We supply complete axis drives to a large machine-tool builder, which reopens our prices every January. We need an AC servo motor with a holding brake and an absolute encoder, to turn ball screws, pulleys and reducers.

1. Volume: 10,000 a year.
2. Output: 0.5 kW at 3,000 rpm and speeds up to 4,000 rpm; 2 N m continuous at standstill and 6 N m peak, on a 200 V three-phase amplifier that gives 12 A at most.
3. The brake holds 2 N m when power fails. Its supply is 90 V DC.
4. Mounting: 90 mm square flange, pilot 80 h7 x 5 mm, four M6 screws on a 100 mm circle, driven from the motor's side.
5. Shaft end: 14 h6, tip 32 mm from the mounting face, 5 x 5 x 18 mm key, M3 thread in the tip.
6. The tip carries 245 N across and 78 N along the shaft together. At that load and 3,000 rpm the bearings last 10,000 hours.
7. Room: 225 mm behind the mounting face and 85 mm from the axis on the connector side, without mating plugs; elsewhere within the flange's square. Mass: 5 kg at most.
8. Our cables end in a shell 14 plug with four size 12 contacts, a shell 8 plug with three size 20 contacts, and a 15-way D-sub.
9. Position survives a power cut on a 6 V battery. A failed encoder is changed without disturbing the motor's bearings.
10. Coolant splash, IP65, 40 °C air.
11. Price aim: 180 euros. Our customer accepts no raw-material surcharges.
12. The maker is an established motor works. It and its regular suppliers cover moulding, machining, welding, casting, forging, extrusion, pressing, powder metal, winding, sheet work, electronics and finishing.

**Design reasoning**

**What the shaft and the winding must carry**

Half a kilowatt at 3,000 rpm is 1.6 N m, so 2 N m at standstill sets the copper loss and 6 N m the magnetic circuit.

The tip load acts 39 mm ahead of the front bearing's middle, and the bearings stand 128.5 mm apart. The front one carries 245 × 167.5 / 128.5 = 319 N, the rear 74 N. A 60 N preload washer adds to an outward pull: 138 N axial at the front.

**Fitting the torque into a 90 mm square**

| Choice | Taken | Weighed against it | Why it loses |
|---|---|---|---|
| Magnets | ferrite slabs set like spokes | neodymium | shorter motor, but its price swings and we may not pass on surcharges |
| | | ferrite arcs on the rotor's surface | see below |
| Housing | the stator stack is the outside | stack in a 3 mm aluminium tube | iron behind the slots drops from about 6 to 3 mm, and a part is added |
| Brake | ahead of the stator | behind it | puts a 30 W coil beside the encoder, whose boards already run hot |
| Encoder | own bearings and coupling | code disc on the motor shaft | the disc must be centred again at every change |

Each pole collects from two 16.5 mm magnet faces over a 23.6 mm pole pitch. That is 0.44 × 33 / 23.6 = 0.62 T at most, before leakage. Surface arcs stay below 0.44 T and need about 1.4 times the stack: 24 mm more, at some 0.037 kg/mm of stator and rotor. That adds 0.9 kg to a 4.8 kg motor and breaks the 5 kg limit.

**Rotor and stator**

The stack is 120 sheets of 0.5 mm, 88 mm across an octagon, with a 60 mm bore and a 0.35 mm air gap. At 6 N m the shear on the rotor is 6 / (2π × 0.03² × 0.06) = 18 kPa.

Twelve teeth carry one coil each, 40 turns of 0.65 mm wire. Eight poles against twelve slots ripple every 15°, so the rotor is two packs stepped by 7.5°. One sheet serves both: the rear pack is turned over. A rod through each pole ties it to stainless end plates, which do not short the magnets.

At an estimated 0.60 N m/A hot, 2 N m takes about 3.4 A. A phase has 25 m of wire, 1.3 ohms cold, so the loss at that current is 3 × 3.4² × 1.3 = 45 W cold and about 65 W hot.

**Shaft and bearings**

In front sits a 6003. With a 6 kN rating, its equivalent load is 0.56 × 319 + 1.8 × 138 = 427 N, and (6,000 / 427)³ million turns is 15,400 hours at 3,000 rpm. With the shaft down the rotor adds 15 N, and a stack 0.25 mm short adds 8 N from the washer. The axial factor falls a little as the thrust grows, so that makes 0.56 × 319 + 1.7 × 161 = 452 N, or 13,000 hours. The washer's 60 N is 2% of the rear bearing's static rating, and still keeps its balls rolling. The front bearing's 17 mm bore passes over the 15 mm seal journal. Shoulder, keeper and circlip locate it. The rear 6002 floats against the washer, so heat and stack tolerance cannot jam it; an O-ring stops its outer ring creeping.

Bending at the rear end of the seal journal is 245 N × 31 mm = 7.6 N m, or 23 MPa in C45. At the 16.2 mm circlip groove it is 20 MPa, or 60 with a notch factor of 3, against a fatigue limit near 280. The brake's position leaves a long span, but the tip load bows even a plain 18 mm shaft by only about 10 µm, against the 350 µm gap.

**A brake that holds without power**

Six springs of 39 N press an armature on a lined disc. Two faces at 25.6 mm hold 0.3 × 234 × 2 × 0.0256 = 3.6 N m. The air gap is 0.2 mm. The coil's pull is estimated at 430 N hot and at 81 V, and at 255 N over twice the gap, where the springs push with 226 N.

The disc slides on a toothed hub. Its 0.1 mm of play at about 15 mm radius lets the braked shaft rock 0.4°. Above 1.8 N m, which one face holds alone, the armature's 0.2 mm of play on its sleeves adds nearly as much again.

**An encoder that comes off**

The encoder is a unit of its own on a 26 mm spigot with four M3 screws. An Oldham cross couples it and floats 0.6 mm each way, since the stack's height strays by 0.25 mm. The zero is written against the encoder's own slot, so any unit suits any motor.

**Keeping coolant out**

There is a lip seal on the shaft, O-rings squeezed by 20% (1.5 mm cord in a 1.2 mm gap) on the spigots at both ends of the brake housing, liquid gasket at both stack ends, bonded seals under the tie bolts, flat gaskets under the receptacles and foam under the cap.

**Pieces at 10,000 a year**

| Pieces | Material | Process and what it asks |
|---|---|---|
| Flange, brake housing, brackets, encoder housing | aluminium A380 | die-cast, then turned or milled; draft, and 0.6 mm stock on most cut faces |
| Stator and rotor sheets | electrical steel M400-50A | progressive die; half-shears lock the packs |
| Shaft; encoder shaft | C45; stainless 303 | turned and slotted; the motor shaft's seats ground between centres |
| End plates | sintered stainless | pressed, reamed |
| Middle disc, brake disc; rods | stainless 304 | stamped; drawn wire, ground |
| Brake magnet body, hub, sleeves; encoder spacer | sintered steel | pressed, so grooves and teeth are open along the axis |
| Armature, fixed plate, bearing keeper | steel DC01 | blanked, zinc plated; the first two ground |
| Brake linings | phenolic | pressed, ground to thickness once bonded to the disc |
| Brake springs | spring steel | coiled |
| Coil formers, lead guard | PPS-GF40 | moulded; they touch the hot winding |
| Coil insulator, cap; dust ring | PBT-GF30 V0; PBT-GF30 | moulded |
| Coupler | PPSU | moulded, flanks milled |
| Slot liners, wedges | PET | cut and folded; die-cut |
| Cap gasket | nitrile foam | die-cut |
| Boards | FR4 | etched, placed |

Bearings, seals, magnets, wire, code disc, receptacles, keys and screws are bought.

**Wiring**

Three phase leads rise behind a moulded guard that keeps them off the rotor. The fourth power pin goes to a bare boss in the rear bracket. Spring pins earth the core to both brackets. The brake leads leave through a groove in the magnet body. The encoder's lead is long enough to plug in with the cap beside the motor.

**Order of assembly and service**

1. Line, wind and varnish the stator; fit the rear bracket.
2. Build, magnetise and balance the rotor; press on its rear bearing.
3. Stand the rotor on its tail and build the brake round it; add flange and front bracket.
4. Guide this drive end into the stator and draw four M4 tie bolts.
5. Fit coupler, encoder and cap.

For an encoder change, only the cap and the encoder's four screws come off, with their plugs.

**Check against the brief**

| Need | Verdict |
|---|---|
| 10,000 a year | not shown: dies and moulds suit it, but winding and assembly must be timed |
| 0.5 kW, 4,000 rpm | to be tested; estimated 175 V at 4,000 rpm and 2 N m. At 0.5 kW the copper gives off 65 × 0.8² = 42 W; iron and friction losses must be worked out, as above 23 W they pass the heat at stall |
| 2 N m at standstill | to be tested, at an angle where one phase takes two thirds of the winding's heat. A 52 mm stack with 46 thinner turns would give off 110 W, warm the winding by an estimated 100 K and, in 40 °C air, reach the amplifier's 140 °C trip. The 60 mm stack gives off 95 W, 30 W of either from the brake coil, and should warm it by 100 × 95 / 110 = 86 K, which leaves 14 K |
| 6 N m peak at 12 A | to be tested; estimated 6.1 N m hot at the worst angle, up to 2,900 rpm; work this 2% out with the weakest magnets, and lengthen the stack if it goes |
| Brake 2 N m, 90 V DC | met by calculation, 3.6 N m new and 3.5 N m at twice the gap; friction may fall to about 0.17 before it fails. Release to be tested |
| Flange and shaft end | met: pilot 80 x 5 mm, tip at 32 mm, key 5 x 5 x 18 mm; an 8 mm radius cove clears each 10 mm M6 head, and further back at least 0.8 mm remains beside it. The seal's 36.5 mm nose stands 2.5 mm ahead of the pilot: the buyer must confirm room |
| Shaft load, 10,000 h | to be tested; 15,400 h by calculation, and 13,000 h with the shaft down and a stack 0.25 mm short, which squeezes the washer harder. A 90 N washer would leave about 9,000 h there, too few |
| Room | met: 208.7 mm long of 225, 77 mm high of 85, body within 90 mm |
| 5 kg | to be weighed; estimated 4.8 kg |
| Cables | shell sizes and contact counts match; series, coupling and pin order are to be asked of the buyer |
| Position on battery | to be tested |
| Encoder change | met: the motor's bearings sit in flange and rear bracket, which stay on |
| IP65, 40 °C | to be tested; the boards are estimated at 40 + 65 × 95 / 110 = 96 °C at stall, and their plugs are rated to 105 °C, which the 110 W of a 52 mm stack would reach |
| 180 euros | not costed; ferrite, the stack as housing and cast or pressed pieces serve it. Parts, labour and metal prices fixed for the year must be summed before release |

Three weak spots stay open: the brake's 0.4° of rock, nearly doubled above 1.8 N m, which the buyer must judge; 1.45 mm of metal behind the flange screws' holes, to be checked on the first castings; and rotor sheets cut from their own strip, while the discs from the stator's bores go to scrap, which the costing must carry.

design.py (build123d, millimetres) builds the pieces and their assembly, and ends with product, the parts list, where each made piece names the folder of its shop programs. Its other words: bodies: what moves as one, the first standing still; joins: how the copies of a body hold; joints: a tree, each at 0 in the pose drawn; after: joints that move first; flexible: thin and springy; stops: copies that meet at the end of a range; springs: their two ends; cables: drawn only; order: each copy with the way it comes from, and how far; show: about six seconds of the product at work; stands: false if it is held, hung or bolted down; mounted: what a wall, door or bench holds; carries: the load of its use; yearly: how many are made in a year; spec: the ratings, loads, sizes and flows of such a product; drives: what moves each axis; tools: tool points with their payload. Part 1 of 3:

FILE: design.py
"""AC servo motor, 0.5 kW at 3,000 rpm, with a spring-applied brake and an absolute optical encoder.

Pieces lie along z, which points from the shaft end to the cap, with y up. A station (..._AT) is
a distance behind the mounting face. Angles are seen from the cap, anticlockwise from x.
"""
from functools import cache
from math import cos, hypot, radians, sin, tan

from build123d import *
from build123d.topology import topo_explore_connected_faces


# ---- Castings and threads
STOCK, GATE_STOCK = 0.6, 0.8  # left for the tools; more on the face that carries the gate
DRAFT, BOSS_DRAFT, CAST_R, ROOT_R = 0.8, 2.5, 1.5, 0.8
LEAD_IN = 0.5
EDGE_BREAK = 0.3  # on the cut rims and mouths that a hand meets
PITCH = {2: 0.4, 2.5: 0.45, 3: 0.5, 4: 0.7}
CLEARANCE = {2: 2.2, 2.5: 2.9, 3: 3.4, 4: 4.5}

# ---- Flange: 90 square, pilot 80 h7, four holes for M6 on a 100 circle
FLANGE, FLANGE_CORNERS, FLANGE_T, FLANGE_BLEND = 90, 116, 7, 4
RIM_STEP, RIM_STEP_AT = 0.5, 2.5
PILOT_D, PILOT_H = 80, 5
NOSE_D, NOSE_H = 36.5, 7.5
MOUNT_R, MOUNT_D, MOUNT_MOUTH = 50, 7, 8.6
SCREW_R, SCREW_ANGLE, SCREW_L = 46, 60, 50
HEAD_SEAT_D, HEAD_SEAT_H = 7.4, 4.3
SEAL_BORE, SEAL_D, SEAL_W = 15, 32, 7  # DIN 3760
THROAT_D = 28
SPIGOT_D, SPIGOT_FIT, SPIGOT_BORE = 76, 0.04, 70
GROOVE_D, GROOVE_W, GROOVE_AT = 73.6, 2.15, 1.35  # for an O-ring 73 x 1.5
ORING_BORE, ORING_CORD = 73, 1.5
KEEPER_D, KEEPER_BORE, KEEPER_T, KEEPER_R, KEEPER_THREAD = 54, 29, 1.5, 23, 7.5
KEEPER_NIP = 0.2  # the front bearing stands proud of its seat, so that the keeper clamps even the narrowest ring

# ---- Body: an octagon, with a lug round each flange screw
BODY, FRONT_BODY, REAR_BODY, BODY_CORNER = 88, 87.6, 88.4, 1.5
COVE_R = 8  # room for the mounting bolts and their key
HOUSING_AT, BRACKET_AT, STACK_AT, REAR_AT, END_AT = FLANGE_T, 46, 62, 122, 157
HOUSING_L, BRACKET_L, STACK_L, REAR_L = BRACKET_AT - HOUSING_AT, STACK_AT - BRACKET_AT, REAR_AT - STACK_AT, END_AT - REAR_AT
LUG_L, BAND_L, BAND_H, BAND_W = 12, 5, 0.3, 33
SCREW_THREAD = 9.4  # over a flat floor, which keeps the back of each lug whole
WEB_AT, WEB_T, WEB_BORE, REGISTER_L = 45.5, 3.5, 28, 4
CORE_R, CORE_D = 42.2, 4.8
ROOM_D, ROOM_L, ROOM_EDGE = 78.8, 9.6, 0.3  # bored round the coil formers
TIE_R, TIE_ANGLE, TIE_L, TIE_SEAT, TIE_THREAD = 42.5, 22.5, 100, 5.5, 12
TIE_SEAL = (4.1, 7, 1)  # a bonded seal under each head keeps water out of the bolt holes
DOWEL_D, DOWEL_L, DOWEL_ANGLE, DOWEL_FIT = 3, 10, 67.5, 0.02  # spring pins: they centre the core without play, and earth it
REAR_WALL, HUB_D, WASHER_GAP = 3.5, 39, 2
CREEP_BORE, CREEP_GROOVE, CREEP_W = 31.5, 34.4, 2  # an O-ring keeps the floating bearing from creeping in its seat
EARTH_X, EARTH_Y, EARTH_AT, EARTH_TURN, EARTH_SEAT, EARTH_THREAD = -21, 20, 144, 45, 10, 7.5
LUG_T, STAR_T = 0.8, 0.5  # an earth lug and its toothed washer
GROMMET_R, GROMMET_D = 30.8, 6  # the thermistor's plug passes this hole

# ---- Receptacles: box mounts to MIL-DTL-26500, insert 14-4 (four pins of size 12), and MIL-DTL-26482, insert 8-33 (three of size 20)
GASKET_T, GASKET_GAP, BASE_T = 1, 0.8, 2.6
POWER_AT, POWER_PAD, POWER_BLOCK, POWER_TOP = 139.5, 59.7, 29.4, 77
POWER_BASE, POWER_HOLES, POWER_SHELL, POWER_FOOT, POWER_PIN = 28.6, 23, 23.8, 22.8, 2.4
BRAKE_AT, BRAKE_PAD, BRAKE_BLOCK, BRAKE_TOP = 20, 51.5, 21.6, 67
BRAKE_BASE, BRAKE_HOLES, BRAKE_SHELL, BRAKE_FOOT, BRAKE_PIN = 21, 15.1, 12, 13.4, 1
POWER_WELL, BRAKE_WELL, BRAKE_WELL_TAIL = 22, 11.5, 8.6
POWER_PINS = [(-3.3, -3.3), (-3.3, 3.3), (3.3, 3.3), (3.3, -3.3)]  # A to D, clockwise from the key on the pin face: U, V, W and earth
BRAKE_PINS = [(1.65, -0.95), (-1.65, -0.95), (0, 1.9)]
BACK_SHELL, CUP_L, PAD_THREAD = 5, 3, 5.5

# ---- Shaft: 14 h6 with a key 5 x 5 to DIN 6885
SHAFT_D, TIP_AT, JOURNAL_AT, TIP_THREAD, SHAFT_EDGE = 14, -32, -10, 8, 0.3
KEY_W, KEY_L, KEY_AT, KEY_FIT, KEYWAY_H = 5, 18, -21.5, 0.02, 3  # keyway P9
FRONT_BEARING, FRONT_BEARING_AT = (17, 35, 10), 2  # 6003 C3
REAR_BEARING, REAR_BEARING_AT = (15, 32, 9), 131  # 6002 C3
SEAT_FIT, RING_FIT, FLOAT_FIT, SHRINK_FIT = 0.01, 0.02, 0.02, 0.03  # m5, N7, G6 and r6
CLIP_GROOVE, CLIP_T, CLIP_GROOVE_W, SEAT_AT = 16.2, 1, 1.1, -1  # DIN 471
HUB_BORE, COLLAR_D, COLLAR_AT = 19, 21, 21.6
HUB_KEY_W, HUB_KEY_L, HUB_KEY_AT, HUB_KEYWAY_H = 4, 8, 17.3, 2.5
ROTOR_BORE, TAIL_D, TAIL_AT = 18, 14, 143.5
TAB_W, TAB_H, TAB_PLAY, TAB_WAY_H = 3, 1, 0.05, 1.2  # a tab on each rotor sheet clocks the poles to the slot in the shaft's tail
SLOT_W, SLOT_H = 3.5, 3.4  # for the Oldham cross
TIP_CENTRE, TAIL_CENTRE = 4, 5.3  # mouths of the 60 degree centres that the seats are ground on, wider than thread and slot
KEEPER_AT = FRONT_BEARING_AT + FRONT_BEARING[2]
BOSS_AT = KEEPER_AT - KEEPER_NIP
SPIGOT_L = BOSS_AT - FLANGE_T

# ---- Stator: 12 slots, 40 turns of 0.65 on each tooth (copper fills half of a coil's 26 mm2); 0.60 N m/A hot, 0.71 cold
SHEET, SLOTS, STATOR_BORE, TOOTH_W = 0.5, 12, 60, 6.4
SLOT_LIP, SLOT_FLOOR, SLOT_MOUTH, SLOT_CORNER = 31.2, 37.5, 2.8, 0.5
HALF_PITCH = 180 / SLOTS
TOOTH_ANGLE, SLOT_ANGLE = TIE_ANGLE, TIE_ANGLE + HALF_PITCH
LOCK_D, LOCK_H, LOCK_FIT = 1.2, 0.25, 0.02  # half-shears lock each sheet into the next, metal to metal
STATOR_LOCK_R, STATOR_LOCK_ANGLE, LOCK_RELIEF = 42.3, 62, 1.6
LINER_T, LINER_BEND, LINER_GAP, WEDGE_T, WEDGE_W = 0.25, 0.3, 3, 0.35, 9  # the wedge laps each lip of the liner by 3
FORMER_D, FORMER_BORE, FORMER_WALL, FORMER_T, FORMER_H, FORMER_CROWN = 78, 60.1, 1.1, 2, 9, 1
COIL_BUILD, COIL_GAP = 5.3, 1.8
GUARD_BORE, GUARD_T, GUARD_H, GUARD_TAB, GUARD_WINDOW = 41.5, 1.2, 2.4, 2, 12
LANE_R, LANE_W = (31.9, 34.5, 37.1), 1.7  # a groove for the links of each phase
THERMISTOR_W, THERMISTOR_L = 3, 10
LINER_L = STACK_L + 2 * FORMER_T
STATOR_SHEETS = round(STACK_L / SHEET)

# ---- Rotor: 8 ferrite spokes between laminated poles; it overhangs the stator to gather more flux
POLES, ROTOR_GAP, OVERHANG, POLE_EDGE, POLE_GAP = 8, 0.35, 3.5, 28.7, 6.6
STEP = 7.5  # between the two packs, half a period of the ripple: under 2% is left at 2 N m
RING_R, POLE_WEB, NIB_W, SHEET_PLAY, ROTOR_LOCK_R = 10.3, 0.6, 1.5, 0.02, 17.9
MAGNET_W, MAGNET_T, MAGNET_R, MAGNET_PLAY, MAGNET_END_PLAY = 16.5, 8, 19.65, 0.2, 0.5
ROD_D, ROD_R, ROD_PLAY, ROD_FIT = 4, 22, 0.1, 0.03
PLATE_D, PLATE_T, BALANCE_R, BALANCE_D = 58, 4, 24.5, 4
MIDDLE_D, MIDDLE_BORE, MIDDLE_T = 58, 18.1, 1
ROTOR_D, ROTOR_AT, ROTOR_END, ROTOR_L = STATOR_BORE - 2 * ROTOR_GAP, STACK_AT - OVERHANG, REAR_AT + OVERHANG, STACK_L + 2 * OVERHANG
SHEET_BORE = ROTOR_BORE + SHRINK_FIT + SHEET_PLAY
ROD_L = ROTOR_L + 2 * PLATE_T
HALF_STACK = (ROTOR_L - MIDDLE_T) / 2
HALF_SHEETS = round(HALF_STACK / SHEET)
MAGNET_L = HALF_STACK - MAGNET_END_PLAY

# ---- Brake: 6 x 39 N on two faces at 25.6 mm hold 3.6 N m at a friction of 0.3, and 2 N m at 0.17
# Hot and at 81 V the coil pulls 430 N over the new gap, and 255 N over twice that, against 226 N of springs
BRAKE_D, BRAKE_BORE, MAGNET_BODY_L = 72, 23, 19.3
COIL_GROOVE, COIL_DEPTH, LEAD_GROOVE_W, LEAD_GROOVE_H = (34.5, 53), 15, 5, 2
CUP_WALL, CUP_CORNER, CUP_PLAY, CUP_LEAN, CUP_RIM, COIL_PLAY, RESIN_T = 0.8, 0.4, 0.1, 0.18, 1.4, 0.2, 0.7
POCKET_R, POCKET_D, POCKET_H, SPRINGS = 31.2, 6.4, 12.5, 6
SPRING_D, SPRING_WIRE, SPRING_COILS, SPRING_FREE = 6, 0.9, 8, 18.9
POST_R, POST_ANGLE, POST_THREAD, FIXING_R, FIXING_ANGLE, FIXING_THREAD = 31.6, 30, 7.5, 30.5, 45, 7.6
AIR_GAP, ARMATURE_T, FIXED_T, FIXED_BORE, BRAKE_EARTH_ANGLE = 0.2, 3.8, 2.8, 44, 70
SLEEVE_D, SLEEVE_BORE, SLEEVE_PLAY = 6, 3.2, 0.2
DISC_D, DISC_T, LINING_BORE, LINING_T = 56, 1.5, 46, 1.2
SPLINES, SPLINE_ROOT, SPLINE_TIP, SPLINE_W = 12, 28, 33, 4
SPLINE_PLAY, SPLINE_LEAD, HUB_L = 0.1, 0.6, 7.5  # the braked shaft rocks 0.4 degrees in the spline
MAGNET_BODY_AT = WEB_AT - MAGNET_BODY_L
ARMATURE_AT = MAGNET_BODY_AT - AIR_GAP - ARMATURE_T
DISC_AT = ARMATURE_AT - LINING_T - DISC_T
FIXED_AT = DISC_AT - LINING_T - FIXED_T
SLEEVE_L = MAGNET_BODY_AT - FIXED_AT - FIXED_T
SPRING_L = POCKET_H + AIR_GAP

# ---- Encoder, measured from the rear bracket's end
ENCODER_D, ENCODER_PILOT, ENCODER_PILOT_L, ENCODER_FIT = 54, 26, 5.5, 0.03
EAR_R, EAR_D, EAR_T, ENCODER_FLOOR, END_THREAD = 30.5, 7, 2.5, 4, 6.3
ENCODER_BEARING, ENCODER_BOSS_D, ENCODER_BOSS_H, ENCODER_THROAT = (8, 16, 5), 21, 8.9, 13
BOND_PLAY, SPACER_D, SPACER_L = 0.03, 15.9, 3  # a spacer parts the outer rings; the inner ones are bonded while 15 N draws them together
ENCODER_SHOULDER = 2 * ENCODER_BEARING[2] + SPACER_L - ENCODER_PILOT_L
ENCODER_NECK, TABLE_D, TABLE_T, E_CLIP = 10.4, 16, 1.2, (6, 12, 0.7)
GLASS_D, GLASS_T, GLASS_Z, GLASS_PLAY, TRACK_R = 36, 1, 10.5, 0.2, 15  # the play lets the disc be centred by its tracks
PILLAR_R, PILLAR_D, PILLAR_ANGLES, BOARD_Z, BOARD_T, PILLAR_THREAD = 22, 5, (90, 195, 345), 15.5, 1.6, 4.2
RING_BORE, RING_WALL, HOLDER_D, HOLDER_T, LAMP_D, LAMP_Z = 51, 1.3, 5.6, 1.5, 3, 17
PEG_R, PEG_ANGLE, PEG_D, PEG_L, PEG_PLAY = 23.3, 135, 2, 2, 0.05
SENSOR_Z, SENSOR_W, SENSOR_EDGE, SENSOR_R, SENSOR_SCREWS = 7.5, 34, -10.7, 25, [(-13.5, -16.5), (13.5, -16.5)]
NOTCH = [(-3, -11.5), (3, -11.5), (3, -18), (10, -18), (10, -30), (-3, -30)]
COUPLER_D, COUPLER_T, COUPLER_FLOAT = 12, 2.2, 0.6  # it floats so far each way; the core's height strays by 0.25
TONGUE_L, TONGUE_H, TONGUE_LEAD = 10.5, 3.2, 0.5
LEAF_T, LEAF_SLIT, LEAF_RELIEF, LEAF_FREE, LEAF_PRELOAD = 1, 1.1, 0.1, 2.2, 0.04
ENCODER_TIP = TAIL_AT + COUPLER_T + 2 * COUPLER_FLOAT - END_AT
BOARD_TOP, SOCKET_H, PLUG_H = BOARD_Z + BOARD_T, 4.7, 2
SENSOR_PAD_Y, SENSOR_PAD_PITCH = -21.5, 1.27
SIGNAL_SOCKET, SENSOR_SOCKET, LAMP_SOCKET, THERMISTOR_SOCKET = (11.5, 1.5), (12, -12.5), (-11, -15), (11.5, 18)

# ---- Cap
CAP, CAP_H, CAP_WALL, CAP_CORNER, CAP_EDGE, CAP_DRAFT = 71, 30, 2.2, 8, 3, 1.5
CAP_RIM, CAP_RIM_T, CAP_SCREW_R, CAP_LUG = 74, 2.5, 41, 7
FOOT_D, FOOT_H, FOAM_T, FOAM_INSIDE, FOAM_CORNER = 6, 1, 1.5, 65, 5  # the feet take the screws' force and squeeze the foam by a third
TURRET, TURRET_H, TURRET_CORNER = (48, 18), 42, 4
DSUB_FLANGE, DSUB_HOLES, DSUB_WINDOW, DSUB_T = (46, 17), 33.3, (27.8, 10.8), 2  # D-sub, shell A, with a wide sealing flange
DSUB_PINS = [(2.77 * (k - (count - 1) / 2), y) for y, count in ((1.42, 8), (-1.42, 7)) for k in range(count)]
JACK_D, JACK_L, JACK_PILOT = 2.9, 9.5, 2.4
CAP_AT = END_AT + FOOT_H
DSUB_AT = CAP_AT + TURRET_H + GASKET_GAP

UP = (Align.CENTER, Align.CENTER, Align.MIN)
DOWN = (Align.CENTER, Align.CENTER, Align.MAX)


# ---------------------------------------------------------------- Shared sketches and features
def polar(r, angle):
    return r * cos(radians(angle)), r * sin(radians(angle))


def circle_of(r, count, first=0):
    return [polar(r, first + 360 * k / count) for k in range(count)]


def square_of(side):
    return [(x * side / 2, y * side / 2) for x, y in ((1, 1), (-1, 1), (-1, -1), (1, -1))]


def level(z):
    return Plane.XY.offset(z)


def facing_front(z):
    return Plane((0, 0, z), x_dir=(1, 0, 0), z_dir=(0, 0, -1))


def on_top(y, z):
    return Plane((0, y, z), x_dir=(1, 0, 0), z_dir=(0, 1, 0))


def half_section(*points):
    """A face to revolve about z, from (diameter, z) points; a third number rounds that corner."""
    with BuildSketch(Plane.XZ) as face:
        Polygon(*[(p[0] / 2, p[1]) for p in points], align=None)
        for d, z, radius in [p for p in points if len(p) == 3]:
            fillet(face.vertices().sort_by_distance((d / 2, z, 0))[0], radius)
    return face.sketch


def octagon(across, corner, z=0):
    with BuildSketch(level(z)) as face:
        RegularPolygon(across / 2, 8, major_radius=False, rotation=22.5)
        fillet(face.vertices(), corner)
    return face.sketch


def annulus(outside, bore, z=0):
    with BuildSketch(level(z)) as face:
        Circle(outside / 2)
        Circle(bore / 2, mode=Mode.SUBTRACT)
    return face.sketch


def roots(part, inside, above=-NOSE_H):
    """The sharp hollow edges within that diameter, where ribs and bosses meet a wall."""
    def hollow(edge):
        middle = edge @ 0.5
        normals = [Face(face).normal_at(middle) for face in topo_explore_connected_faces(edge, part)]
        across = normals[0] - normals[-1]
        return across.length > 0.1 and part.is_inside(middle + across * 0.05)

    return [edge for edge in part.edges() if hypot((edge @ 0.5).X, (edge @ 0.5).Y) < inside / 2 and (edge @ 0.5).Z > above and hollow(edge)]


def rim_of(part, z):
    """The outer edge of the largest face that lies at z."""
    return part.faces().filter_by(Plane.XY).filter_by_position(Axis.Z, z - 0.01, z + 0.01).sort_by(SortBy.AREA)[-1].outer_wire()


def drill_depth(size, thread):
    return thread + 1.5 * PITCH[size] + 0.1


def blind_hole(d, depth, flat=False):
    """A drilled hole with its point, or a flat floor, down from z = 0."""
    with BuildPart() as hole:
        revolve(half_section((0, 0), (d, 0), (d, -depth), (0, -depth - (0 if flat else 0.3 * d))), Axis.Z)
    return hole.part


def tapped_hole(size, thread, flat=False):
    with BuildPart() as hole:
        add(blind_hole(size - PITCH[size], drill_depth(size, thread), flat))
        Cylinder(size / 2, thread, align=DOWN)
    return hole.part


def core_pin(root, tip, start, end):
    """The tapered hole that a pin of the die leaves."""
    with BuildPart() as pin:
        revolve(half_section((0, start), (root, start), (tip, end), (0, end)), Axis.Z)
    return pin.part


def spigot_outline(z):
    """A spigot that rises from z, with its O-ring groove and lead-in, tip first."""
    d, tip, groove = SPIGOT_D - SPIGOT_FIT, z + SPIGOT_L, z + GROOVE_AT
    return [(d - 2 * LEAD_IN, tip), (d, tip - LEAD_IN), (d, groove + GROOVE_W), (GROOVE_D, groove + GROOVE_W), (GROOVE_D, groove), (d, groove), (d, z)]


def spigot_socket():
    """The bore for a spigot, from z = 0, with a 20 degree lead-in for the O-ring."""
    return [(SPIGOT_D + 0.8, 0), (SPIGOT_D, 1.1), (SPIGOT_D, SPIGOT_L + 0.5)]


def pinwheel(z):
    """The octagon with a lug beside every second corner, and a cove behind each mounting hole."""
    bolt, flat = MOUNT_R * cos(radians(45)), FRONT_BODY / 2
    with BuildSketch(level(z)) as face:
        RegularPolygon(flat, 8, major_radius=False, rotation=22.5)
        with PolarLocations(0, 4):
            Polygon((0, 0), (bolt - COVE_R, 0), (bolt - COVE_R, flat), (0, flat), align=None)
        with PolarLocations(MOUNT_R, 4, 45):
            Circle(COVE_R, mode=Mode.SUBTRACT)
        fillet([v for v in face.vertices() if max(abs(v.X), abs(v.Y)) > flat - 0.1], BODY_CORNER)
    return face.sketch


# ---------------------------------------------------------------- Housings
FLANGE_FRONT = [(NOSE_D - 0.6, -NOSE_H), (NOSE_D, -NOSE_H + 0.3), (NOSE_D, -PILOT_H), (PILOT_D - 2 * LEAD_IN, -PILOT_H), (PILOT_D, -PILOT_H + LEAD_IN), (PILOT_D, 0)]
SEAL_SEAT = [(SEAL_D + 0.6, -NOSE_H), (SEAL_D, -NOSE_H + 0.6), (SEAL_D, SEAL_W - NOSE_H), (THROAT_D, SEAL_W - NOSE_H)]
FRONT_BORE = FRONT_BEARING[1] - RING_FIT
FRONT_SEAT = [(FRONT_BORE + 2 * LEAD_IN, BOSS_AT), (FRONT_BORE, BOSS_AT - LEAD_IN), (FRONT_BORE, FRONT_BEARING_AT), (THROAT_D, FRONT_BEARING_AT)]


@cache
def flange_casting():
    back, rim = FLANGE_T + GATE_STOCK, BOSS_AT + STOCK
    nose, pilot, floor = -NOSE_H - STOCK, -PILOT_H - STOCK, -0.5
    with BuildPart() as casting:
        for inset, top, bottom in ((0, back, RIM_STEP_AT), (RIM_STEP, RIM_STEP_AT, -STOCK)):
            with BuildSketch(facing_front(top)) as plate:
                Rectangle(FLANGE - 2 * inset, FLANGE - 2 * inset)
                Circle(FLANGE_CORNERS / 2 - inset, mode=Mode.INTERSECT)
                fillet(plate.vertices(), FLANGE_BLEND - inset)
            extrude(amount=top - bottom, taper=1.5)
        revolve(half_section((0, nose), (NOSE_D + 1, nose), (NOSE_D + 1.4, pilot, 0.6), (PILOT_D + 1, pilot), (PILOT_D + 1.4, -STOCK, 0.6),
                             (PILOT_D + 4, -STOCK), (PILOT_D + 4, back), (SPIGOT_D + 1.4, back, 0.6), (SPIGOT_D + 1, rim), (0, rim)), Axis.Z)
        # Cored out round the bearing hub, with six ribs and three bosses for the keeper
        revolve(half_section((41, rim), (42.4, floor, CAST_R), (SPIGOT_BORE - 1.4, floor, CAST_R), (SPIGOT_BORE, rim)), Axis.Z, mode=Mode.SUBTRACT)
        with BuildSketch(level(floor)):
            with PolarLocations(28, 6, 30):
                Rectangle(17, 3)
        extrude(amount=FLANGE_T - floor, taper=3)
        with PolarLocations(KEEPER_R, 3, 90), Locations((0, 0, floor)):
            Cone(4, 3.4, rim - floor, align=UP)
        fillet(roots(casting.part, SPIGOT_BORE + 2), ROOT_R)
        revolve(half_section((0, nose), (SEAL_D - 0.8, nose), (SEAL_D - 1.6, SEAL_W - NOSE_H - STOCK, 0.6), (THROAT_D - 0.8, SEAL_W - NOSE_H - STOCK),
                             (THROAT_D - 1.4, FRONT_BEARING_AT + STOCK), (FRONT_BEARING[1] - 1.8, FRONT_BEARING_AT + STOCK, 0.6),
                             (FRONT_BEARING[1] - 0.8, rim), (0, rim)), Axis.Z, mode=Mode.SUBTRACT)
    return casting.part


def make_flange():
    with BuildPart() as flange:
        add(flange_casting())
        revolve(half_section((0, -15), (0, -NOSE_H), *FLANGE_FRONT, (130, 0), (130, -15)), Axis.Z, mode=Mode.SUBTRACT)
        revolve(half_section((0, 20), (0, BOSS_AT), *spigot_outline(FLANGE_T), (130, FLANGE_T), (130, 20)), Axis.Z, mode=Mode.SUBTRACT)
        revolve(half_section((0, -NOSE_H), *SEAL_SEAT, *FRONT_SEAT[::-1], (0, BOSS_AT)), Axis.Z, mode=Mode.SUBTRACT)
        for face in (0, FLANGE_T):
            chamfer(rim_of(flange.part, face).edges(), EDGE_BREAK)
        with Locations(facing_front(0)):
            with PolarLocations(MOUNT_R, 4, 45):
                CounterSinkHole(MOUNT_D / 2, MOUNT_MOUTH / 2, FLANGE_T, 90)
            with PolarLocations(SCREW_R, 4, -SCREW_ANGLE):
                CounterBoreHole(CLEARANCE[4] / 2, HEAD_SEAT_D / 2, HEAD_SEAT_H, FLANGE_T)
                CounterSinkHole(HEAD_SEAT_D / 2, HEAD_SEAT_D / 2 + EDGE_BREAK, HEAD_SEAT_H, 90)
        with Locations(level(FLANGE_T)), PolarLocations(MOUNT_R, 4, 45):
            CounterSinkHole(MOUNT_D / 2, MOUNT_D / 2 + EDGE_BREAK, FLANGE_T, 90)
        with Locations(level(BOSS_AT)), PolarLocations(KEEPER_R, 3, 90):
            add(tapped_hole(3, KEEPER_THREAD), mode=Mode.SUBTRACT)
    return flange.part


WEB_Z, BRAKE_PAD_Z = WEB_AT - HOUSING_AT, BRAKE_AT - HOUSING_AT
REGISTER_D = BRAKE_D + 0.1
BRAKE_SEAT = [(REGISTER_D + 2 * LEAD_IN, WEB_Z - REGISTER_L - LEAD_IN), (REGISTER_D, WEB_Z - REGISTER_L), (REGISTER_D, WEB_Z)]


@cache
def brake_housing_casting():
    back, rim, floor = HOUSING_L + STOCK, HOUSING_L + SPIGOT_L + STOCK, WEB_Z - STOCK
    with BuildPart() as casting:
        extrude(pinwheel(-GATE_STOCK), back + GATE_STOCK, taper=DRAFT)
        revolve(half_section((0, HOUSING_L), (SPIGOT_D + 4, HOUSING_L), (SPIGOT_D + 4, back), (SPIGOT_D + 1.4, back, 0.6), (SPIGOT_D + 1, rim), (0, rim)), Axis.Z)
        with BuildSketch(on_top(BRAKE_PAD + STOCK, BRAKE_PAD_Z)):
            RectangleRounded(BRAKE_BLOCK, BRAKE_BLOCK, 2)
        extrude(amount=-10, taper=-1.5)
        fillet(casting.edges(Select.NEW), ROOT_R)
        # The room for the brake, the web that carries it, and the well for its leads
        revolve(half_section((0, -GATE_STOCK), (SPIGOT_D - 0.8, -GATE_STOCK), (REGISTER_D + 1.2, WEB_Z - REGISTER_L - LEAD_IN), (REGISTER_D - 0.8, WEB_Z - REGISTER_L),
                             (REGISTER_D - 1.2, floor, 0.8), (WEB_BORE + 0.5, floor), (WEB_BORE, WEB_Z + WEB_T), (SPIGOT_BORE + 0.6, WEB_Z + WEB_T, 0.6),
                             (SPIGOT_BORE + 1.2, rim), (0, rim)), Axis.Z, mode=Mode.SUBTRACT)
        with BuildSketch(on_top(BRAKE_PAD + STOCK, BRAKE_PAD_Z)):
            Circle(BRAKE_WELL / 2)
            with Locations((0, -BRAKE_WELL_TAIL / 2)):
                RectangleRounded(7, BRAKE_WELL_TAIL, 2)
        extrude(amount=-17, taper=1.5, mode=Mode.SUBTRACT)
        # Pins from both halves core the lugs and the thick corners
        with PolarLocations(SCREW_R, 4, SCREW_ANGLE):
            add(core_pin(4, 3.2, -GATE_STOCK, HOUSING_L / 2), mode=Mode.SUBTRACT)
            add(core_pin(4, 3.2, back, HOUSING_L / 2), mode=Mode.SUBTRACT)
        with PolarLocations(CORE_R, 4, TIE_ANGLE):
            add(core_pin(CORE_D, 3.4, -GATE_STOCK, HOUSING_L / 2 - 1.5), mode=Mode.SUBTRACT)
            add(core_pin(CORE_D, 3.4, back, HOUSING_L / 2 + 1.5), mode=Mode.SUBTRACT)
        with PolarLocations(CORE_R - 0.4, 4, DOWEL_ANGLE + 2):
            add(core_pin(CORE_D - 0.6, 3.2, back, HOUSING_L - 13), mode=Mode.SUBTRACT)
    return casting.part


def make_brake_housing():
    tip = HOUSING_L + SPIGOT_L
    with BuildPart() as housing:
        add(brake_housing_casting())
        revolve(half_section((0, -5), (130, -5), (130, 0), *spigot_socket(), (0, SPIGOT_L + 0.5)), Axis.Z, mode=Mode.SUBTRACT)
        revolve(half_section((0, BRAKE_SEAT[0][1]), *BRAKE_SEAT, (0, WEB_Z)), Axis.Z, mode=Mode.SUBTRACT)
        revolve(half_section((0, 50), (0, tip), *spigot_outline(HOUSING_L), (130, HOUSING_L), (130, 50)), Axis.Z, mode=Mode.SUBTRACT)
        with Locations(level(HOUSING_L)), PolarLocations(SCREW_R, 4, SCREW_ANGLE):
            Hole(CLEARANCE[4] / 2, HOUSING_L)
        with Locations(level(WEB_Z + WEB_T)), PolarLocations(FIXING_R, 3, FIXING_ANGLE):
            Hole(CLEARANCE[4] / 2, WEB_T)
        with Locations(on_top(BRAKE_PAD, BRAKE_PAD_Z)):
            Box(30, 30, 2, align=UP, mode=Mode.SUBTRACT)
            with Locations(*square_of(BRAKE_HOLES)):
                add(tapped_hole(2.5, PAD_THREAD), mode=Mode.SUBTRACT)
    return housing.part


DOWEL_DEPTH = DOWEL_L / 2 + 1
STATOR_LOCKS = circle_of(STATOR_LOCK_R, 4, STATOR_LOCK_ANGLE)
FRONT_ROOM = [(ROOM_D + 2 * ROOM_EDGE, BRACKET_L), (ROOM_D, BRACKET_L - ROOM_EDGE), (ROOM_D, BRACKET_L - ROOM_L)]


@cache
def front_bracket_casting():
    back, ledge = BRACKET_L + STOCK, BRACKET_L - ROOM_L + STOCK
    with BuildPart() as casting:
        extrude(pinwheel(-GATE_STOCK), LUG_L + GATE_STOCK, taper=1.2)
        extrude(octagon(FRONT_BODY - 0.8, BODY_CORNER, LUG_L), back - LUG_L, taper=1.5)
        # The diagonals are full here: the coves end at this face
        for height, length, width in ((BAND_H, BAND_L, BAND_W), (0, LUG_L, 24)):
            with BuildSketch(level(-GATE_STOCK)):
                with PolarLocations(0, 4, 45):
                    with Locations((FRONT_BODY / 2 + height - 2.5, 0)):
                        Rectangle(5, width)
            extrude(amount=length + GATE_STOCK, taper=1.2)
        revolve(half_section((0, -GATE_STOCK), (SPIGOT_D - 0.8, -GATE_STOCK), (SPIGOT_D - 1.5, ledge), (ROOM_D - 1.4, ledge, 0.6), (ROOM_D - 0.6, back), (0, back)), Axis.Z, mode=Mode.SUBTRACT)
        with PolarLocations(SCREW_R, 4, SCREW_ANGLE):
            add(core_pin(3, 2.4, -GATE_STOCK, SCREW_THREAD - 1), mode=Mode.SUBTRACT)
    return casting.part


def make_front_bracket():
    with BuildPart() as bracket:
        add(front_bracket_casting())
        revolve(half_section((0, -5), (130, -5), (130, 0), *spigot_socket()[:2], (SPIGOT_D, BRACKET_L - ROOM_L), *FRONT_ROOM[::-1], (130, BRACKET_L), (130, 20), (0, 20)), Axis.Z, mode=Mode.SUBTRACT)
        with Locations(facing_front(0)), PolarLocations(SCREW_R, 4, -SCREW_ANGLE):
            add(tapped_hole(4, SCREW_THREAD, flat=True), mode=Mode.SUBTRACT)
        with Locations(level(BRACKET_L)):
            with PolarLocations(TIE_R, 4, TIE_ANGLE):
                add(tapped_hole(4, TIE_THREAD), mode=Mode.SUBTRACT)
            with PolarLocations(TIE_R, 2, DOWEL_ANGLE):
                add(blind_hole(DOWEL_D - DOWEL_FIT, DOWEL_DEPTH), mode=Mode.SUBTRACT)
    return bracket.part


POWER_PAD_Z, REAR_HUB_Z, EARTH_Z = POWER_AT - REAR_AT, REAR_BEARING_AT - REAR_AT, EARTH_AT - REAR_AT
REAR_SEAT_D, REAR_SHOULDER = REAR_BEARING[1] + FLOAT_FIT, REAR_HUB_Z + REAR_BEARING[2] + WASHER_GAP
REAR_SEAT = [(REAR_SEAT_D + 2 * LEAD_IN, REAR_HUB_Z), (REAR_SEAT_D, REAR_HUB_Z + LEAD_IN), (REAR_SEAT_D, REAR_SHOULDER), (ENCODER_PILOT, REAR_SHOULDER)]
REAR_ROOM_L, CAST_ROOM_D = FORMER_H + GUARD_T + GUARD_H + 0.6, ROOM_D - 0.6
CREEP_Z = REAR_HUB_Z + (REAR_BEARING[2] - CREEP_W) / 2
GROMMET_XY = polar(GROMMET_R, DOWEL_ANGLE)


@cache
def rear_bracket_casting():
    back, floor = REAR_L + STOCK, REAR_L - REAR_WALL
    with BuildPart() as casting:
        extrude(octagon(REAR_BODY, BODY_CORNER, -GATE_STOCK), back + GATE_STOCK, taper=DRAFT)
        with BuildSketch(on_top(POWER_PAD + STOCK, POWER_PAD_Z)):
            RectangleRounded(POWER_BLOCK, POWER_BLOCK, 1.5)
        extrude(amount=-18, taper=-1.2)
        fillet(casting.edges(Select.NEW), ROOT_R)
        # Cored out round the bearing hub, with ribs, and bosses for the encoder and the earth screw
        revolve(half_section((0, -GATE_STOCK), (CAST_ROOM_D, -GATE_STOCK), (CAST_ROOM_D - 1.9, floor, CAST_R), (HUB_D + 1.6, floor, CAST_R),
                             (HUB_D, REAR_HUB_Z), (0, REAR_HUB_Z)), Axis.Z, mode=Mode.SUBTRACT)
        with BuildSketch(facing_front(floor)):
            with PolarLocations(29.5, 4, -TIE_ANGLE):
                Rectangle(22, 3.2)
        extrude(amount=10, taper=BOSS_DRAFT)
        with Locations(facing_front(floor)):
            with PolarLocations(EAR_R, 4, -TIE_ANGLE):
                Cone(3.8, 3.5, 6, align=UP)
            with Locations((EARTH_X, -EARTH_Y)):
                Cone(4.5, 4.1, floor - EARTH_Z + STOCK, align=UP)
        fillet(roots(casting.part, ROOM_D + 1), ROOT_R)
        revolve(half_section((0, REAR_HUB_Z), (REAR_SEAT_D - 0.8, REAR_HUB_Z), (REAR_SEAT_D - 1.8, REAR_SHOULDER - STOCK, 0.6), (ENCODER_PILOT - 1.8, REAR_SHOULDER - STOCK),
                             (ENCODER_PILOT - 0.7, back), (0, back)), Axis.Z, mode=Mode.SUBTRACT)
        with BuildSketch(on_top(POWER_PAD + STOCK, POWER_PAD_Z)):
            Circle(POWER_WELL / 2)
        extrude(amount=-24, taper=2, mode=Mode.SUBTRACT)
    return casting.part


def make_rear_bracket():
    with BuildPart() as bracket:
        add(rear_bracket_casting())
        revolve(half_section((0, -5), (130, -5), (130, 0), (ROOM_D + 2 * ROOM_EDGE, 0), (ROOM_D, ROOM_EDGE), (ROOM_D, REAR_ROOM_L), (HUB_D + 6, REAR_ROOM_L), (HUB_D + 6, REAR_HUB_Z),
                             *REAR_SEAT, (ENCODER_PILOT, REAR_L - LEAD_IN), (ENCODER_PILOT + 2 * LEAD_IN, REAR_L), (130, REAR_L), (130, 40), (0, 40)), Axis.Z, mode=Mode.SUBTRACT)
        chamfer(rim_of(bracket.part, REAR_L).edges(), EDGE_BREAK)
        extrude(annulus(CREEP_GROOVE, ENCODER_PILOT, CREEP_Z), CREEP_W, mode=Mode.SUBTRACT)
        with Locations(level(REAR_L)):
            with Locations(GROMMET_XY):
                Hole(GROMMET_D / 2, REAR_WALL + 1)
            with PolarLocations(TIE_R, 4, TIE_ANGLE):
                CounterBoreHole(CLEARANCE[4] / 2, HEAD_SEAT_D / 2, TIE_SEAT, REAR_L)
            with Locations(*circle_of(EAR_R, 4, TIE_ANGLE), *circle_of(CAP_SCREW_R, 4, DOWEL_ANGLE)):
                add(tapped_hole(3, END_THREAD), mode=Mode.SUBTRACT)
        with Locations(facing_front(0)), PolarLocations(TIE_R, 2, -DOWEL_ANGLE):
            add(blind_hole(DOWEL_D - DOWEL_FIT, DOWEL_DEPTH), mode=Mode.SUBTRACT)
        with Locations(facing_front(0)), Locations(*[(x, -y) for x, y in STATOR_LOCKS]):  # room for the last sheet's half-shears
            add(blind_hole(LOCK_RELIEF, 2 * LOCK_H), mode=Mode.SUBTRACT)
        with Locations(facing_front(EARTH_Z)), Locations((EARTH_X, -EARTH_Y)):  # a bare, spot-faced seat for the earth lug
            Cylinder(EARTH_SEAT / 2, 2, align=UP, mode=Mode.SUBTRACT)
            add(tapped_hole(4, EARTH_THREAD), mode=Mode.SUBTRACT)
        with Locations(on_top(POWER_PAD, POWER_PAD_Z)):
            Box(36, 36, 2, align=UP, mode=Mode.SUBTRACT)
            with Locations(*square_of(POWER_HOLES)):
                add(tapped_hole(3, PAD_THREAD), mode=Mode.SUBTRACT)
    return bracket.part


def make_bearing_keeper():
    with BuildPart() as keeper:
        extrude(annulus(KEEPER_D, KEEPER_BORE), KEEPER_T)
        with PolarLocations(KEEPER_R, 3, 90):
            Hole(CLEARANCE[3] / 2)
    return keeper.part


# ---------------------------------------------------------------- Stator
TEETH = [TOOTH_ANGLE + 2 * HALF_PITCH * k for k in range(SLOTS)]
STAR = TOOTH_ANGLE + 360  # the last coil of U, where the three phases meet
PHASES = [sorted({first, first + 90, first + 180, first + 270, STAR}) for first in TEETH[1:4]]  # the coils that W, V and U run to, in turn
THERMISTOR_R = LANE_R[1]


def slot_half_width(r, inset=0):
    return (r * sin(radians(HALF_PITCH)) - TOOTH_W / 2 - inset) / cos(radians(HALF_PITCH))


def slot_outline():
    """One slot along x, with its mouth open to the bore."""
    side = [(STATOR_BORE / 2 - 1, SLOT_MOUTH / 2), (SLOT_LIP, SLOT_MOUTH / 2), (SLOT_LIP, slot_half_width(SLOT_LIP)), (SLOT_FLOOR, slot_half_width(SLOT_FLOOR))]
    return [(x, -y) for x, y in side] + side[::-1]


def stator_slot():
    with BuildSketch() as slot:
        Polygon(*slot_outline(), align=None)
        fillet(slot.vertices().group_by(Axis.X)[-1], SLOT_CORNER)
    return slot.sketch


def make_stator_lamination():
    with BuildPart() as lamination:
        with BuildSketch():
            add(octagon(BODY, BODY_CORNER))
            Circle(STATOR_BORE / 2, mode=Mode.SUBTRACT)
            with PolarLocations(0, SLOTS, SLOT_ANGLE):
                add(stator_slot(), mode=Mode.SUBTRACT)
            with PolarLocations(TIE_R, 4, TIE_ANGLE):
                Circle(CLEARANCE[4] / 2, mode=Mode.SUBTRACT)
            with PolarLocations(TIE_R, 4, DOWEL_ANGLE):
                Circle((DOWEL_D - DOWEL_FIT) / 2, mode=Mode.SUBTRACT)
        extrude(amount=SHEET)
        with Locations(*STATOR_LOCKS):
            Cylinder(LOCK_D / 2, LOCK_H, align=UP, mode=Mode.SUBTRACT)
            with Locations((0, 0, SHEET)):
                Cylinder((LOCK_D + LOCK_FIT) / 2, LOCK_H, align=UP)
    return lamination.part


def make_slot_liner():
    """A channel of polyester film whose lips turn in under the tooth tips; it runs through both formers. Its back lies on x = 0."""
    def trough(inset):
        lip, floor = SLOT_LIP + inset, SLOT_FLOOR - inset
        with BuildSketch() as face:
            Polygon(*[(x - SLOT_FLOOR, side * slot_half_width(x, inset)) for x, side in ((lip, -1), (floor, -1), (floor, 1), (lip, 1))], align=None)
            fillet(face.vertices(), LINER_BEND + LINER_T - inset)
        return face.sketch

    with BuildPart() as liner:
        extrude(trough(0), LINER_L)
        extrude(trough(LINER_T), LINER_L, mode=Mode.SUBTRACT)
        with Locations((SLOT_LIP - SLOT_FLOOR, 0)):
            Box(2, LINER_GAP, LINER_L, align=UP, mode=Mode.SUBTRACT)
    return liner.part


def make_slot_wedge():
    with BuildPart() as wedge:
        Box(LINER_L, WEDGE_W, WEDGE_T, align=UP)
    return wedge.part


def make_coil_former():
    """Covers the ends of the teeth with rounded crowns; an inner and an outer wall hold the turns."""
    slot, lean = stator_slot(), 0.2
    with BuildSketch(Plane.YZ.offset(FORMER_BORE / 2 + 0.4)) as crown:
        Rectangle(TOOTH_W - 0.1, FORMER_T + FORMER_CROWN, align=(Align.CENTER, Align.MIN))
        fillet(crown.vertices().group_by(Axis.Y)[-1], FORMER_CROWN)
    with BuildPart() as former:
        extrude(annulus(FORMER_D, FORMER_BORE), FORMER_T)
        for inside, outside in ((FORMER_BORE, FORMER_BORE + 2 * FORMER_WALL - 0.1), (FORMER_D - 2 * FORMER_WALL + 0.1, FORMER_D)):
            revolve(half_section((inside, FORMER_T), (outside, FORMER_T), (outside - lean, FORMER_H), (inside + lean, FORMER_H)), Axis.Z)
        for angle in TEETH:
            extrude(Rot(Z=angle) * crown.sketch, (FORMER_D - FORMER_BORE) / 2 - 0.9)
        with BuildSketch():
            with PolarLocations(0, SLOTS, SLOT_ANGLE):
                add(slot)
        extrude(amount=FORMER_T, mode=Mode.SUBTRACT)
        with BuildSketch(level(FORMER_T)):
            with PolarLocations(SLOT_LIP - 0.5, SLOTS, SLOT_ANGLE):
                Rectangle(3, SLOT_MOUTH)
        extrude(amount=FORMER_H, taper=-1, mode=Mode.SUBTRACT)
    return former.part


def make_stator_coil():
    """The turns round one tooth, which stands along z; they leave the needle its lane in each slot."""
    near, far, inside = SLOT_LIP + LINER_T + WEDGE_T, SLOT_FLOOR - LINER_T, LINER_L + 2 * FORMER_CROWN
    corner = far - LINER_BEND  # the turns keep out of the liner's fold
    in_slot = [(near, slot_half_width(near, LINER_T)), (near, COIL_GAP / 2), (far, COIL_GAP / 2), (far, slot_half_width(corner, LINER_T) - LINER_BEND), (corner, slot_half_width(corner, LINER_T))]
    side = [Vector(x, -y).rotate(Axis.Z, HALF_PITCH) for x, y in in_slot]
    with BuildPart() as coil:
        with BuildSketch(Plane.YZ):
            Polygon(*[(p.Y, p.X) for p in side], *[(-p.Y, p.X) for p in side[::-1]], align=None)
        extrude(amount=LINER_L, both=True)
        with BuildSketch():
            RectangleRounded(inside + 2 * COIL_BUILD, 2 * side[2].Y + 0.2, COIL_BUILD)
            RectangleRounded(inside, TOOTH_W + 2 * LINER_T, FORMER_CROWN, mode=Mode.SUBTRACT)
        extrude(amount=FORMER_D / 2, mode=Mode.INTERSECT)
    return coil.part


def make_lead_guard():
    """Parts the leads from the rotor, and holds the links of each phase in a groove of their own. Its tabs enter the rear former."""
    top, wall = GUARD_T + GUARD_H, FORMER_D / 2 - LANE_R[-1] - LANE_W / 2
    inside = 2 * (LANE_R[0] - wall) - LANE_W
    with BuildPart() as guard:
        revolve(half_section((GUARD_BORE, 0), (FORMER_D, 0), (FORMER_D - 0.1, top), (inside + 0.1, top), (inside, GUARD_T, 0.4), (GUARD_BORE, GUARD_T)), Axis.Z)
        for r, coils in zip(LANE_R, PHASES):
            extrude(annulus(2 * r + LANE_W, 2 * r - LANE_W, GUARD_T), GUARD_H, mode=Mode.SUBTRACT)
            with BuildSketch():  # a window over each coil of the phase, and one for the thermistor's leads
                for angle, span in [(a, GUARD_WINDOW) for a in coils] + [(SLOT_ANGLE, 2)] * (r == THERMISTOR_R):
                    SlotArc(CenterArc((0, 0), r, angle - span / 2, span, mode=Mode.PRIVATE), LANE_W - 0.1)
            extrude(amount=GUARD_T, mode=Mode.SUBTRACT)
        with PolarLocations((FORMER_BORE + FORMER_WALL) / 2, 3, SLOT_ANGLE):
            Box(FORMER_WALL - 0.1, SLOT_MOUTH + 0.1, GUARD_TAB, align=DOWN)
    return guard.part


def make_thermistor():
    """A flat sleeved probe; it lies in the needle's lane, against the coils of two phases."""
    with BuildPart() as probe:
        Box(THERMISTOR_W, COIL_GAP, THERMISTOR_L, align=DOWN)
    return probe.part


# ---------------------------------------------------------------- Rotor
PACK_AT = ROTOR_AT - PLATE_T
ROD_ANGLE = 180 / POLES
FRONT_SEAT_D, REAR_JOURNAL_D = FRONT_BEARING[0] + SEAT_FIT, REAR_BEARING[0] + SEAT_FIT
HUB_SEAT_D, PACK_SEAT_D = HUB_BORE + SHRINK_FIT, ROTOR_BORE + SHRINK_FIT
SHAFT_FRONT = [(SHAFT_D, TIP_AT), (SEAL_BORE, JOURNAL_AT), (FRONT_SEAT_D, SEAT_AT), (HUB_SEAT_D, KEEPER_AT), (COLLAR_D, COLLAR_AT)]  # diameter, and where it begins
SHAFT_REAR = [(TAIL_D, TAIL_AT), (REAR_JOURNAL_D, REAR_BEARING_AT + REAR_BEARING[2] + SHAFT_EDGE), (PACK_SEAT_D, REAR_BEARING_AT), (COLLAR_D, PACK_AT)]
# Top of the seat, middle, length, width and depth: for the drive key, the brake hub's key, and the rotor sheets' tabs
KEYWAYS = [(SHAFT_D / 2, KEY_AT, KEY_L, KEY_W - KEY_FIT, KEYWAY_H), (HUB_SEAT_D / 2, HUB_KEY_AT, HUB_KEY_L, HUB_KEY_W - KEY_FIT, HUB_KEYWAY_H),
           (PACK_SEAT_D / 2, (ROTOR_AT + REAR_BEARING_AT) / 2, REAR_BEARING_AT - ROTOR_AT + 4, TAB_W + TAB_PLAY, TAB_WAY_H)]
ROTOR_LOCKS = circle_of(ROTOR_LOCK_R, POLES, ROD_ANGLE)


def stepped(steps, edge=SHAFT_EDGE):
    """The outline of a shaft from one end, each step with a chamfer."""
    way, points = (1 if steps[1][1] > steps[0][1] else -1), []
    for k, (d, z) in enumerate(steps):
        points += [(steps[k - 1][0], z)] * (k > 0) + [(d - 2 * edge, z), (d, z + way * edge)]
    return points


def make_shaft():
    with BuildPart() as shaft:
        revolve(half_section((0, TIP_AT), *stepped(SHAFT_FRONT), *stepped(SHAFT_REAR)[::-1], (0, TAIL_AT)), Axis.Z)
        extrude(annulus(COLLAR_D, CLIP_GROOVE, FRONT_BEARING_AT - CLIP_GROOVE_W), CLIP_GROOVE_W, mode=Mode.SUBTRACT)
        with Locations(facing_front(TIP_AT)):
            add(tapped_hole(3, TIP_THREAD), mode=Mode.SUBTRACT)
        for end, mouth in ((facing_front(TIP_AT), TIP_CENTRE), (level(TAIL_AT), TAIL_CENTRE)):
            with Locations(end):
                Cone(0, mouth / 2, mouth / 2 / tan(radians(30)), align=DOWN, mode=Mode.SUBTRACT)
        for top, middle, length, width, depth in KEYWAYS:
            with BuildSketch(on_top(top, middle)):
                SlotOverall(length, width, rotation=90)
            extrude(amount=-depth, mode=Mode.SUBTRACT)
        with Locations((0, 0, TAIL_AT)):
            Box(COLLAR_D, SLOT_W, SLOT_H, align=DOWN, mode=Mode.SUBTRACT)
    return shaft.part


def magnet_slot():
    """Along x: room for a magnet under two hooks and on a nib, and the windows that part the poles from the ring."""
    foot = MAGNET_R - MAGNET_W / 2
    flank = [(x, x * tan(radians(ROD_ANGLE)) - POLE_WEB / 2 / cos(radians(ROD_ANGLE))) for x in (RING_R, foot)]
    with BuildSketch() as slot:
        Polygon(*[(x, -y) for x, y in flank], *flank[::-1], align=None)
        with Locations((RING_R, 0)):
            Rectangle(2 * (foot - RING_R), NIB_W, mode=Mode.SUBTRACT)
        with Locations((MAGNET_R, 0)):
            Rectangle(MAGNET_W + MAGNET_PLAY, MAGNET_T + MAGNET_PLAY)
        with Locations((POLE_EDGE, 0)):
            Rectangle(4, POLE_GAP)
    return slot.sketch


def sheet_bore():
    with BuildSketch() as bore:
        Circle(SHEET_BORE / 2)
        with Locations((0, ROTOR_BORE / 2)):
            Rectangle(TAB_W, 2 * TAB_H, mode=Mode.SUBTRACT)
    return bore.sketch


def pole_crown():
    """Three points on the face of the first pole."""
    first = Vector(POLE_EDGE, POLE_GAP / 2)
    last = Vector(POLE_EDGE, -POLE_GAP / 2).rotate(Axis.Z, 2 * ROD_ANGLE)
    return first, Vector(polar(ROTOR_D / 2, ROD_ANGLE)), last

def make_rotor_lamination():
    """Eight crowned poles, each on a thin web, which saturates, from a ring that the shaft centres.
    They stand half a step off the tab and the rods, so that a pack turned over is one step on."""
    with BuildSketch() as pole:
        with BuildLine():
            crown = ThreePointArc(*pole_crown())
            Polyline(crown @ 1, Vector(polar(POLE_EDGE, 2 * ROD_ANGLE)), (0, 0), (POLE_EDGE, 0), crown @ 0)
        make_face()
    slot, bore = magnet_slot(), sheet_bore()
    with BuildPart() as lamination:
        with BuildSketch():
            with PolarLocations(0, POLES, STEP / 2):
                add(pole.sketch)
                add(slot, mode=Mode.SUBTRACT)
            with PolarLocations(ROD_R, POLES, ROD_ANGLE):
                Circle((ROD_D + ROD_PLAY) / 2, mode=Mode.SUBTRACT)
            add(bore, mode=Mode.SUBTRACT)
        extrude(amount=SHEET)
        with Locations(*ROTOR_LOCKS):
            Cylinder(LOCK_D / 2, LOCK_H, align=UP, mode=Mode.SUBTRACT)
            with Locations((0, 0, SHEET)):
                Cylinder((LOCK_D + LOCK_FIT) / 2, LOCK_H, align=UP)
    return lamination.part


def make_middle_disc():
    """Parts the two packs, holds the rods in, and takes the half-shears of both."""
    with BuildPart() as disc:
        extrude(annulus(MIDDLE_D, MIDDLE_BORE), MIDDLE_T)
        with PolarLocations(ROD_R, POLES, ROD_ANGLE):
            Hole((ROD_D + ROD_PLAY) / 2)
        with Locations(*ROTOR_LOCKS):
            Hole(LOCK_RELIEF / 2)
    return disc.part


def make_end_plate():
    with BuildPart() as plate:
        extrude(annulus(PLATE_D, ROTOR_BORE), PLATE_T)
        chamfer(plate.edges().filter_by(GeomType.CIRCLE).group_by(Axis.Z)[0].sort_by(SortBy.RADIUS)[0], SHAFT_EDGE)
        with PolarLocations(ROD_R, POLES, ROD_ANGLE):
            Hole((ROD_D - ROD_FIT) / 2)
        with PolarLocations(BALANCE_R, POLES):  # they let the resin in to the magnets, and then take the balancing putty
            Hole(BALANCE_D / 2)
    return plate.part


def make_rotor_rod():
    with BuildPart() as rod:
        Cylinder(ROD_D / 2, ROD_L, align=UP)
        chamfer(rod.edges().filter_by(GeomType.CIRCLE), LEAD_IN)
    return rod.part


def make_magnet():
    with BuildPart() as magnet:
        Box(MAGNET_W, MAGNET_T, MAGNET_L, align=UP)
    return magnet.part


# ---------------------------------------------------------------- Brake
def lead_groove():
    with BuildSketch() as groove:
        with Locations((0, sum(COIL_GROOVE) / 4)):
            Rectangle(LEAD_GROOVE_W, BRAKE_D / 4, align=(Align.CENTER, Align.MIN))
    return groove.sketch


def make_magnet_body():
    """Its pole face lies on z = 0."""
    with BuildPart() as body:
        extrude(annulus(BRAKE_D, BRAKE_BORE), MAGNET_BODY_L)
        extrude(annulus(*COIL_GROOVE[::-1]), COIL_DEPTH, mode=Mode.SUBTRACT)
        extrude(lead_groove(), LEAD_GROOVE_H, mode=Mode.SUBTRACT)
        with PolarLocations(POCKET_R, SPRINGS):
            Cylinder(POCKET_D / 2, POCKET_H, align=UP, mode=Mode.SUBTRACT)
        with Locations(facing_front(0)), PolarLocations(POST_R, 3, -POST_ANGLE):
            add(tapped_hole(3, POST_THREAD), mode=Mode.SUBTRACT)
        with Locations(level(MAGNET_BODY_L)), PolarLocations(FIXING_R, 3, FIXING_ANGLE):
            add(tapped_hole(4, FIXING_THREAD), mode=Mode.SUBTRACT)
    return body.part


def cup_section(inset, floor, *corner):
    """The insulator's outside, or with an inset of one wall the room in it, from its rim down to floor; a radius rounds the floor's corners."""
    lean = CUP_LEAN * (floor - CUP_RIM) / (COIL_DEPTH - CUP_RIM)
    inner, outer = COIL_GROOVE[0] + 2 * (CUP_PLAY + inset), COIL_GROOVE[1] - 2 * (CUP_PLAY + inset)
    return half_section((inner, CUP_RIM), (outer, CUP_RIM), (outer - 2 * lean, floor, *corner), (inner + 2 * lean, floor, *corner))


def make_coil_insulator():
    """Lines the floor and both walls of the groove; its rim stands above the lead groove and holds the resin."""
    with BuildPart() as cup:
        revolve(cup_section(0, COIL_DEPTH, CUP_CORNER + CUP_WALL), Axis.Z)
        revolve(cup_section(CUP_WALL, COIL_DEPTH - CUP_WALL, CUP_CORNER), Axis.Z, mode=Mode.SUBTRACT)
    return cup.part


def make_brake_coil():
    with BuildPart() as coil:
        revolve(cup_section(CUP_WALL + COIL_PLAY, COIL_DEPTH - CUP_WALL, CUP_CORNER), Axis.Z)
        Cylinder(BRAKE_D / 2, CUP_RIM + RESIN_T, align=UP, mode=Mode.SUBTRACT)
    return coil.part


def make_coil_potting():
    with BuildPart() as resin:
        revolve(cup_section(CUP_WALL, CUP_RIM + RESIN_T), Axis.Z)
    return resin.part


def make_armature():
    with BuildPart() as armature:
        with BuildSketch():
            add(annulus(BRAKE_D, BRAKE_BORE))
            with PolarLocations(POST_R + 5, 3, POST_ANGLE):
                SlotCenterToCenter(10, SLEEVE_D + SLEEVE_PLAY, mode=Mode.SUBTRACT)
        extrude(amount=ARMATURE_T)
    return armature.part


SINK_D = 6.72  # for ISO 10642 M3
BRAKE_EARTH = polar(POST_R, BRAKE_EARTH_ANGLE)


def make_fixed_plate():
    with BuildPart() as plate:
        extrude(annulus(BRAKE_D, FIXED_BORE), FIXED_T)
        with Locations(facing_front(0)), PolarLocations(POST_R, 3, -POST_ANGLE):
            CounterSinkHole(CLEARANCE[3] / 2, SINK_D / 2, FIXED_T, 90)
        with Locations(BRAKE_EARTH):  # M3
            Hole(1.5)
    return plate.part


def spline(play=0):
    with BuildSketch() as face:
        Circle((SPLINE_ROOT + play) / 2)
        with PolarLocations(SPLINE_ROOT / 2, SPLINES):
            RectangleRounded(SPLINE_TIP - SPLINE_ROOT + play, SPLINE_W + play, 0.8)
    return face.sketch


def make_brake_disc():
    with BuildPart() as disc:
        Cylinder(DISC_D / 2, DISC_T, align=UP)
        extrude(spline(SPLINE_PLAY), DISC_T, mode=Mode.SUBTRACT)
    return disc.part


def make_brake_lining():
    with BuildPart() as lining:
        extrude(annulus(DISC_D, LINING_BORE), LINING_T)
    return lining.part


def hub_bore(d):
    with BuildSketch() as face:
        Circle(d / 2)
        Rectangle(HUB_KEY_W + KEY_FIT, HUB_BORE / 2 + HUB_KEY_W - HUB_KEYWAY_H + 0.3, align=(Align.CENTER, Align.MIN))
    return face.sketch


def hub_blank(bore):
    with BuildPart() as blank:
        extrude(spline(), HUB_L)
        extrude(hub_bore(bore), HUB_L, mode=Mode.SUBTRACT)
        # The teeth lead into the disc
        revolve(half_section((SPLINE_TIP - 2.4, HUB_L), (SPLINE_TIP - 0.6, HUB_L - SPLINE_LEAD), (SPLINE_TIP + 2, HUB_L - SPLINE_LEAD), (SPLINE_TIP + 2, HUB_L)), Axis.Z, mode=Mode.SUBTRACT)
    return blank.part


def make_brake_hub():
    """Keyed and shrunk on; z = 0 meets the shaft's collar."""
    with BuildPart() as hub:
        add(hub_blank(HUB_BORE))
        Cone(HUB_BORE / 2 + SHAFT_EDGE, HUB_BORE / 2, SHAFT_EDGE, align=UP, mode=Mode.SUBTRACT)
    return hub.part


def make_brake_sleeve():
    with BuildPart() as sleeve:
        extrude(annulus(SLEEVE_D, SLEEVE_BORE), SLEEVE_L)
    return sleeve.part


def make_brake_spring():
    with BuildPart() as spring:
        extrude(annulus(SPRING_D, SPRING_D - 2 * SPRING_WIRE), SPRING_L)
    return spring.part


# ---------------------------------------------------------------- Encoder
PILLARS, PEG_XY = [polar(PILLAR_R, angle) for angle in PILLAR_ANGLES], polar(PEG_R, PEG_ANGLE)
ENCODER_SPIGOT = [(ENCODER_PILOT - ENCODER_FIT - 2 * LEAD_IN, -ENCODER_PILOT_L), (ENCODER_PILOT - ENCODER_FIT, LEAD_IN - ENCODER_PILOT_L), (ENCODER_PILOT - ENCODER_FIT, 0)]
ENCODER_BORE = ENCODER_BEARING[1] + BOND_PLAY
ENCODER_SEAT = [(ENCODER_BORE + 0.6, -ENCODER_PILOT_L), (ENCODER_BORE, 0.3 - ENCODER_PILOT_L), (ENCODER_BORE, ENCODER_SHOULDER), (ENCODER_THROAT, ENCODER_SHOULDER), (ENCODER_THROAT, ENCODER_BOSS_H)]
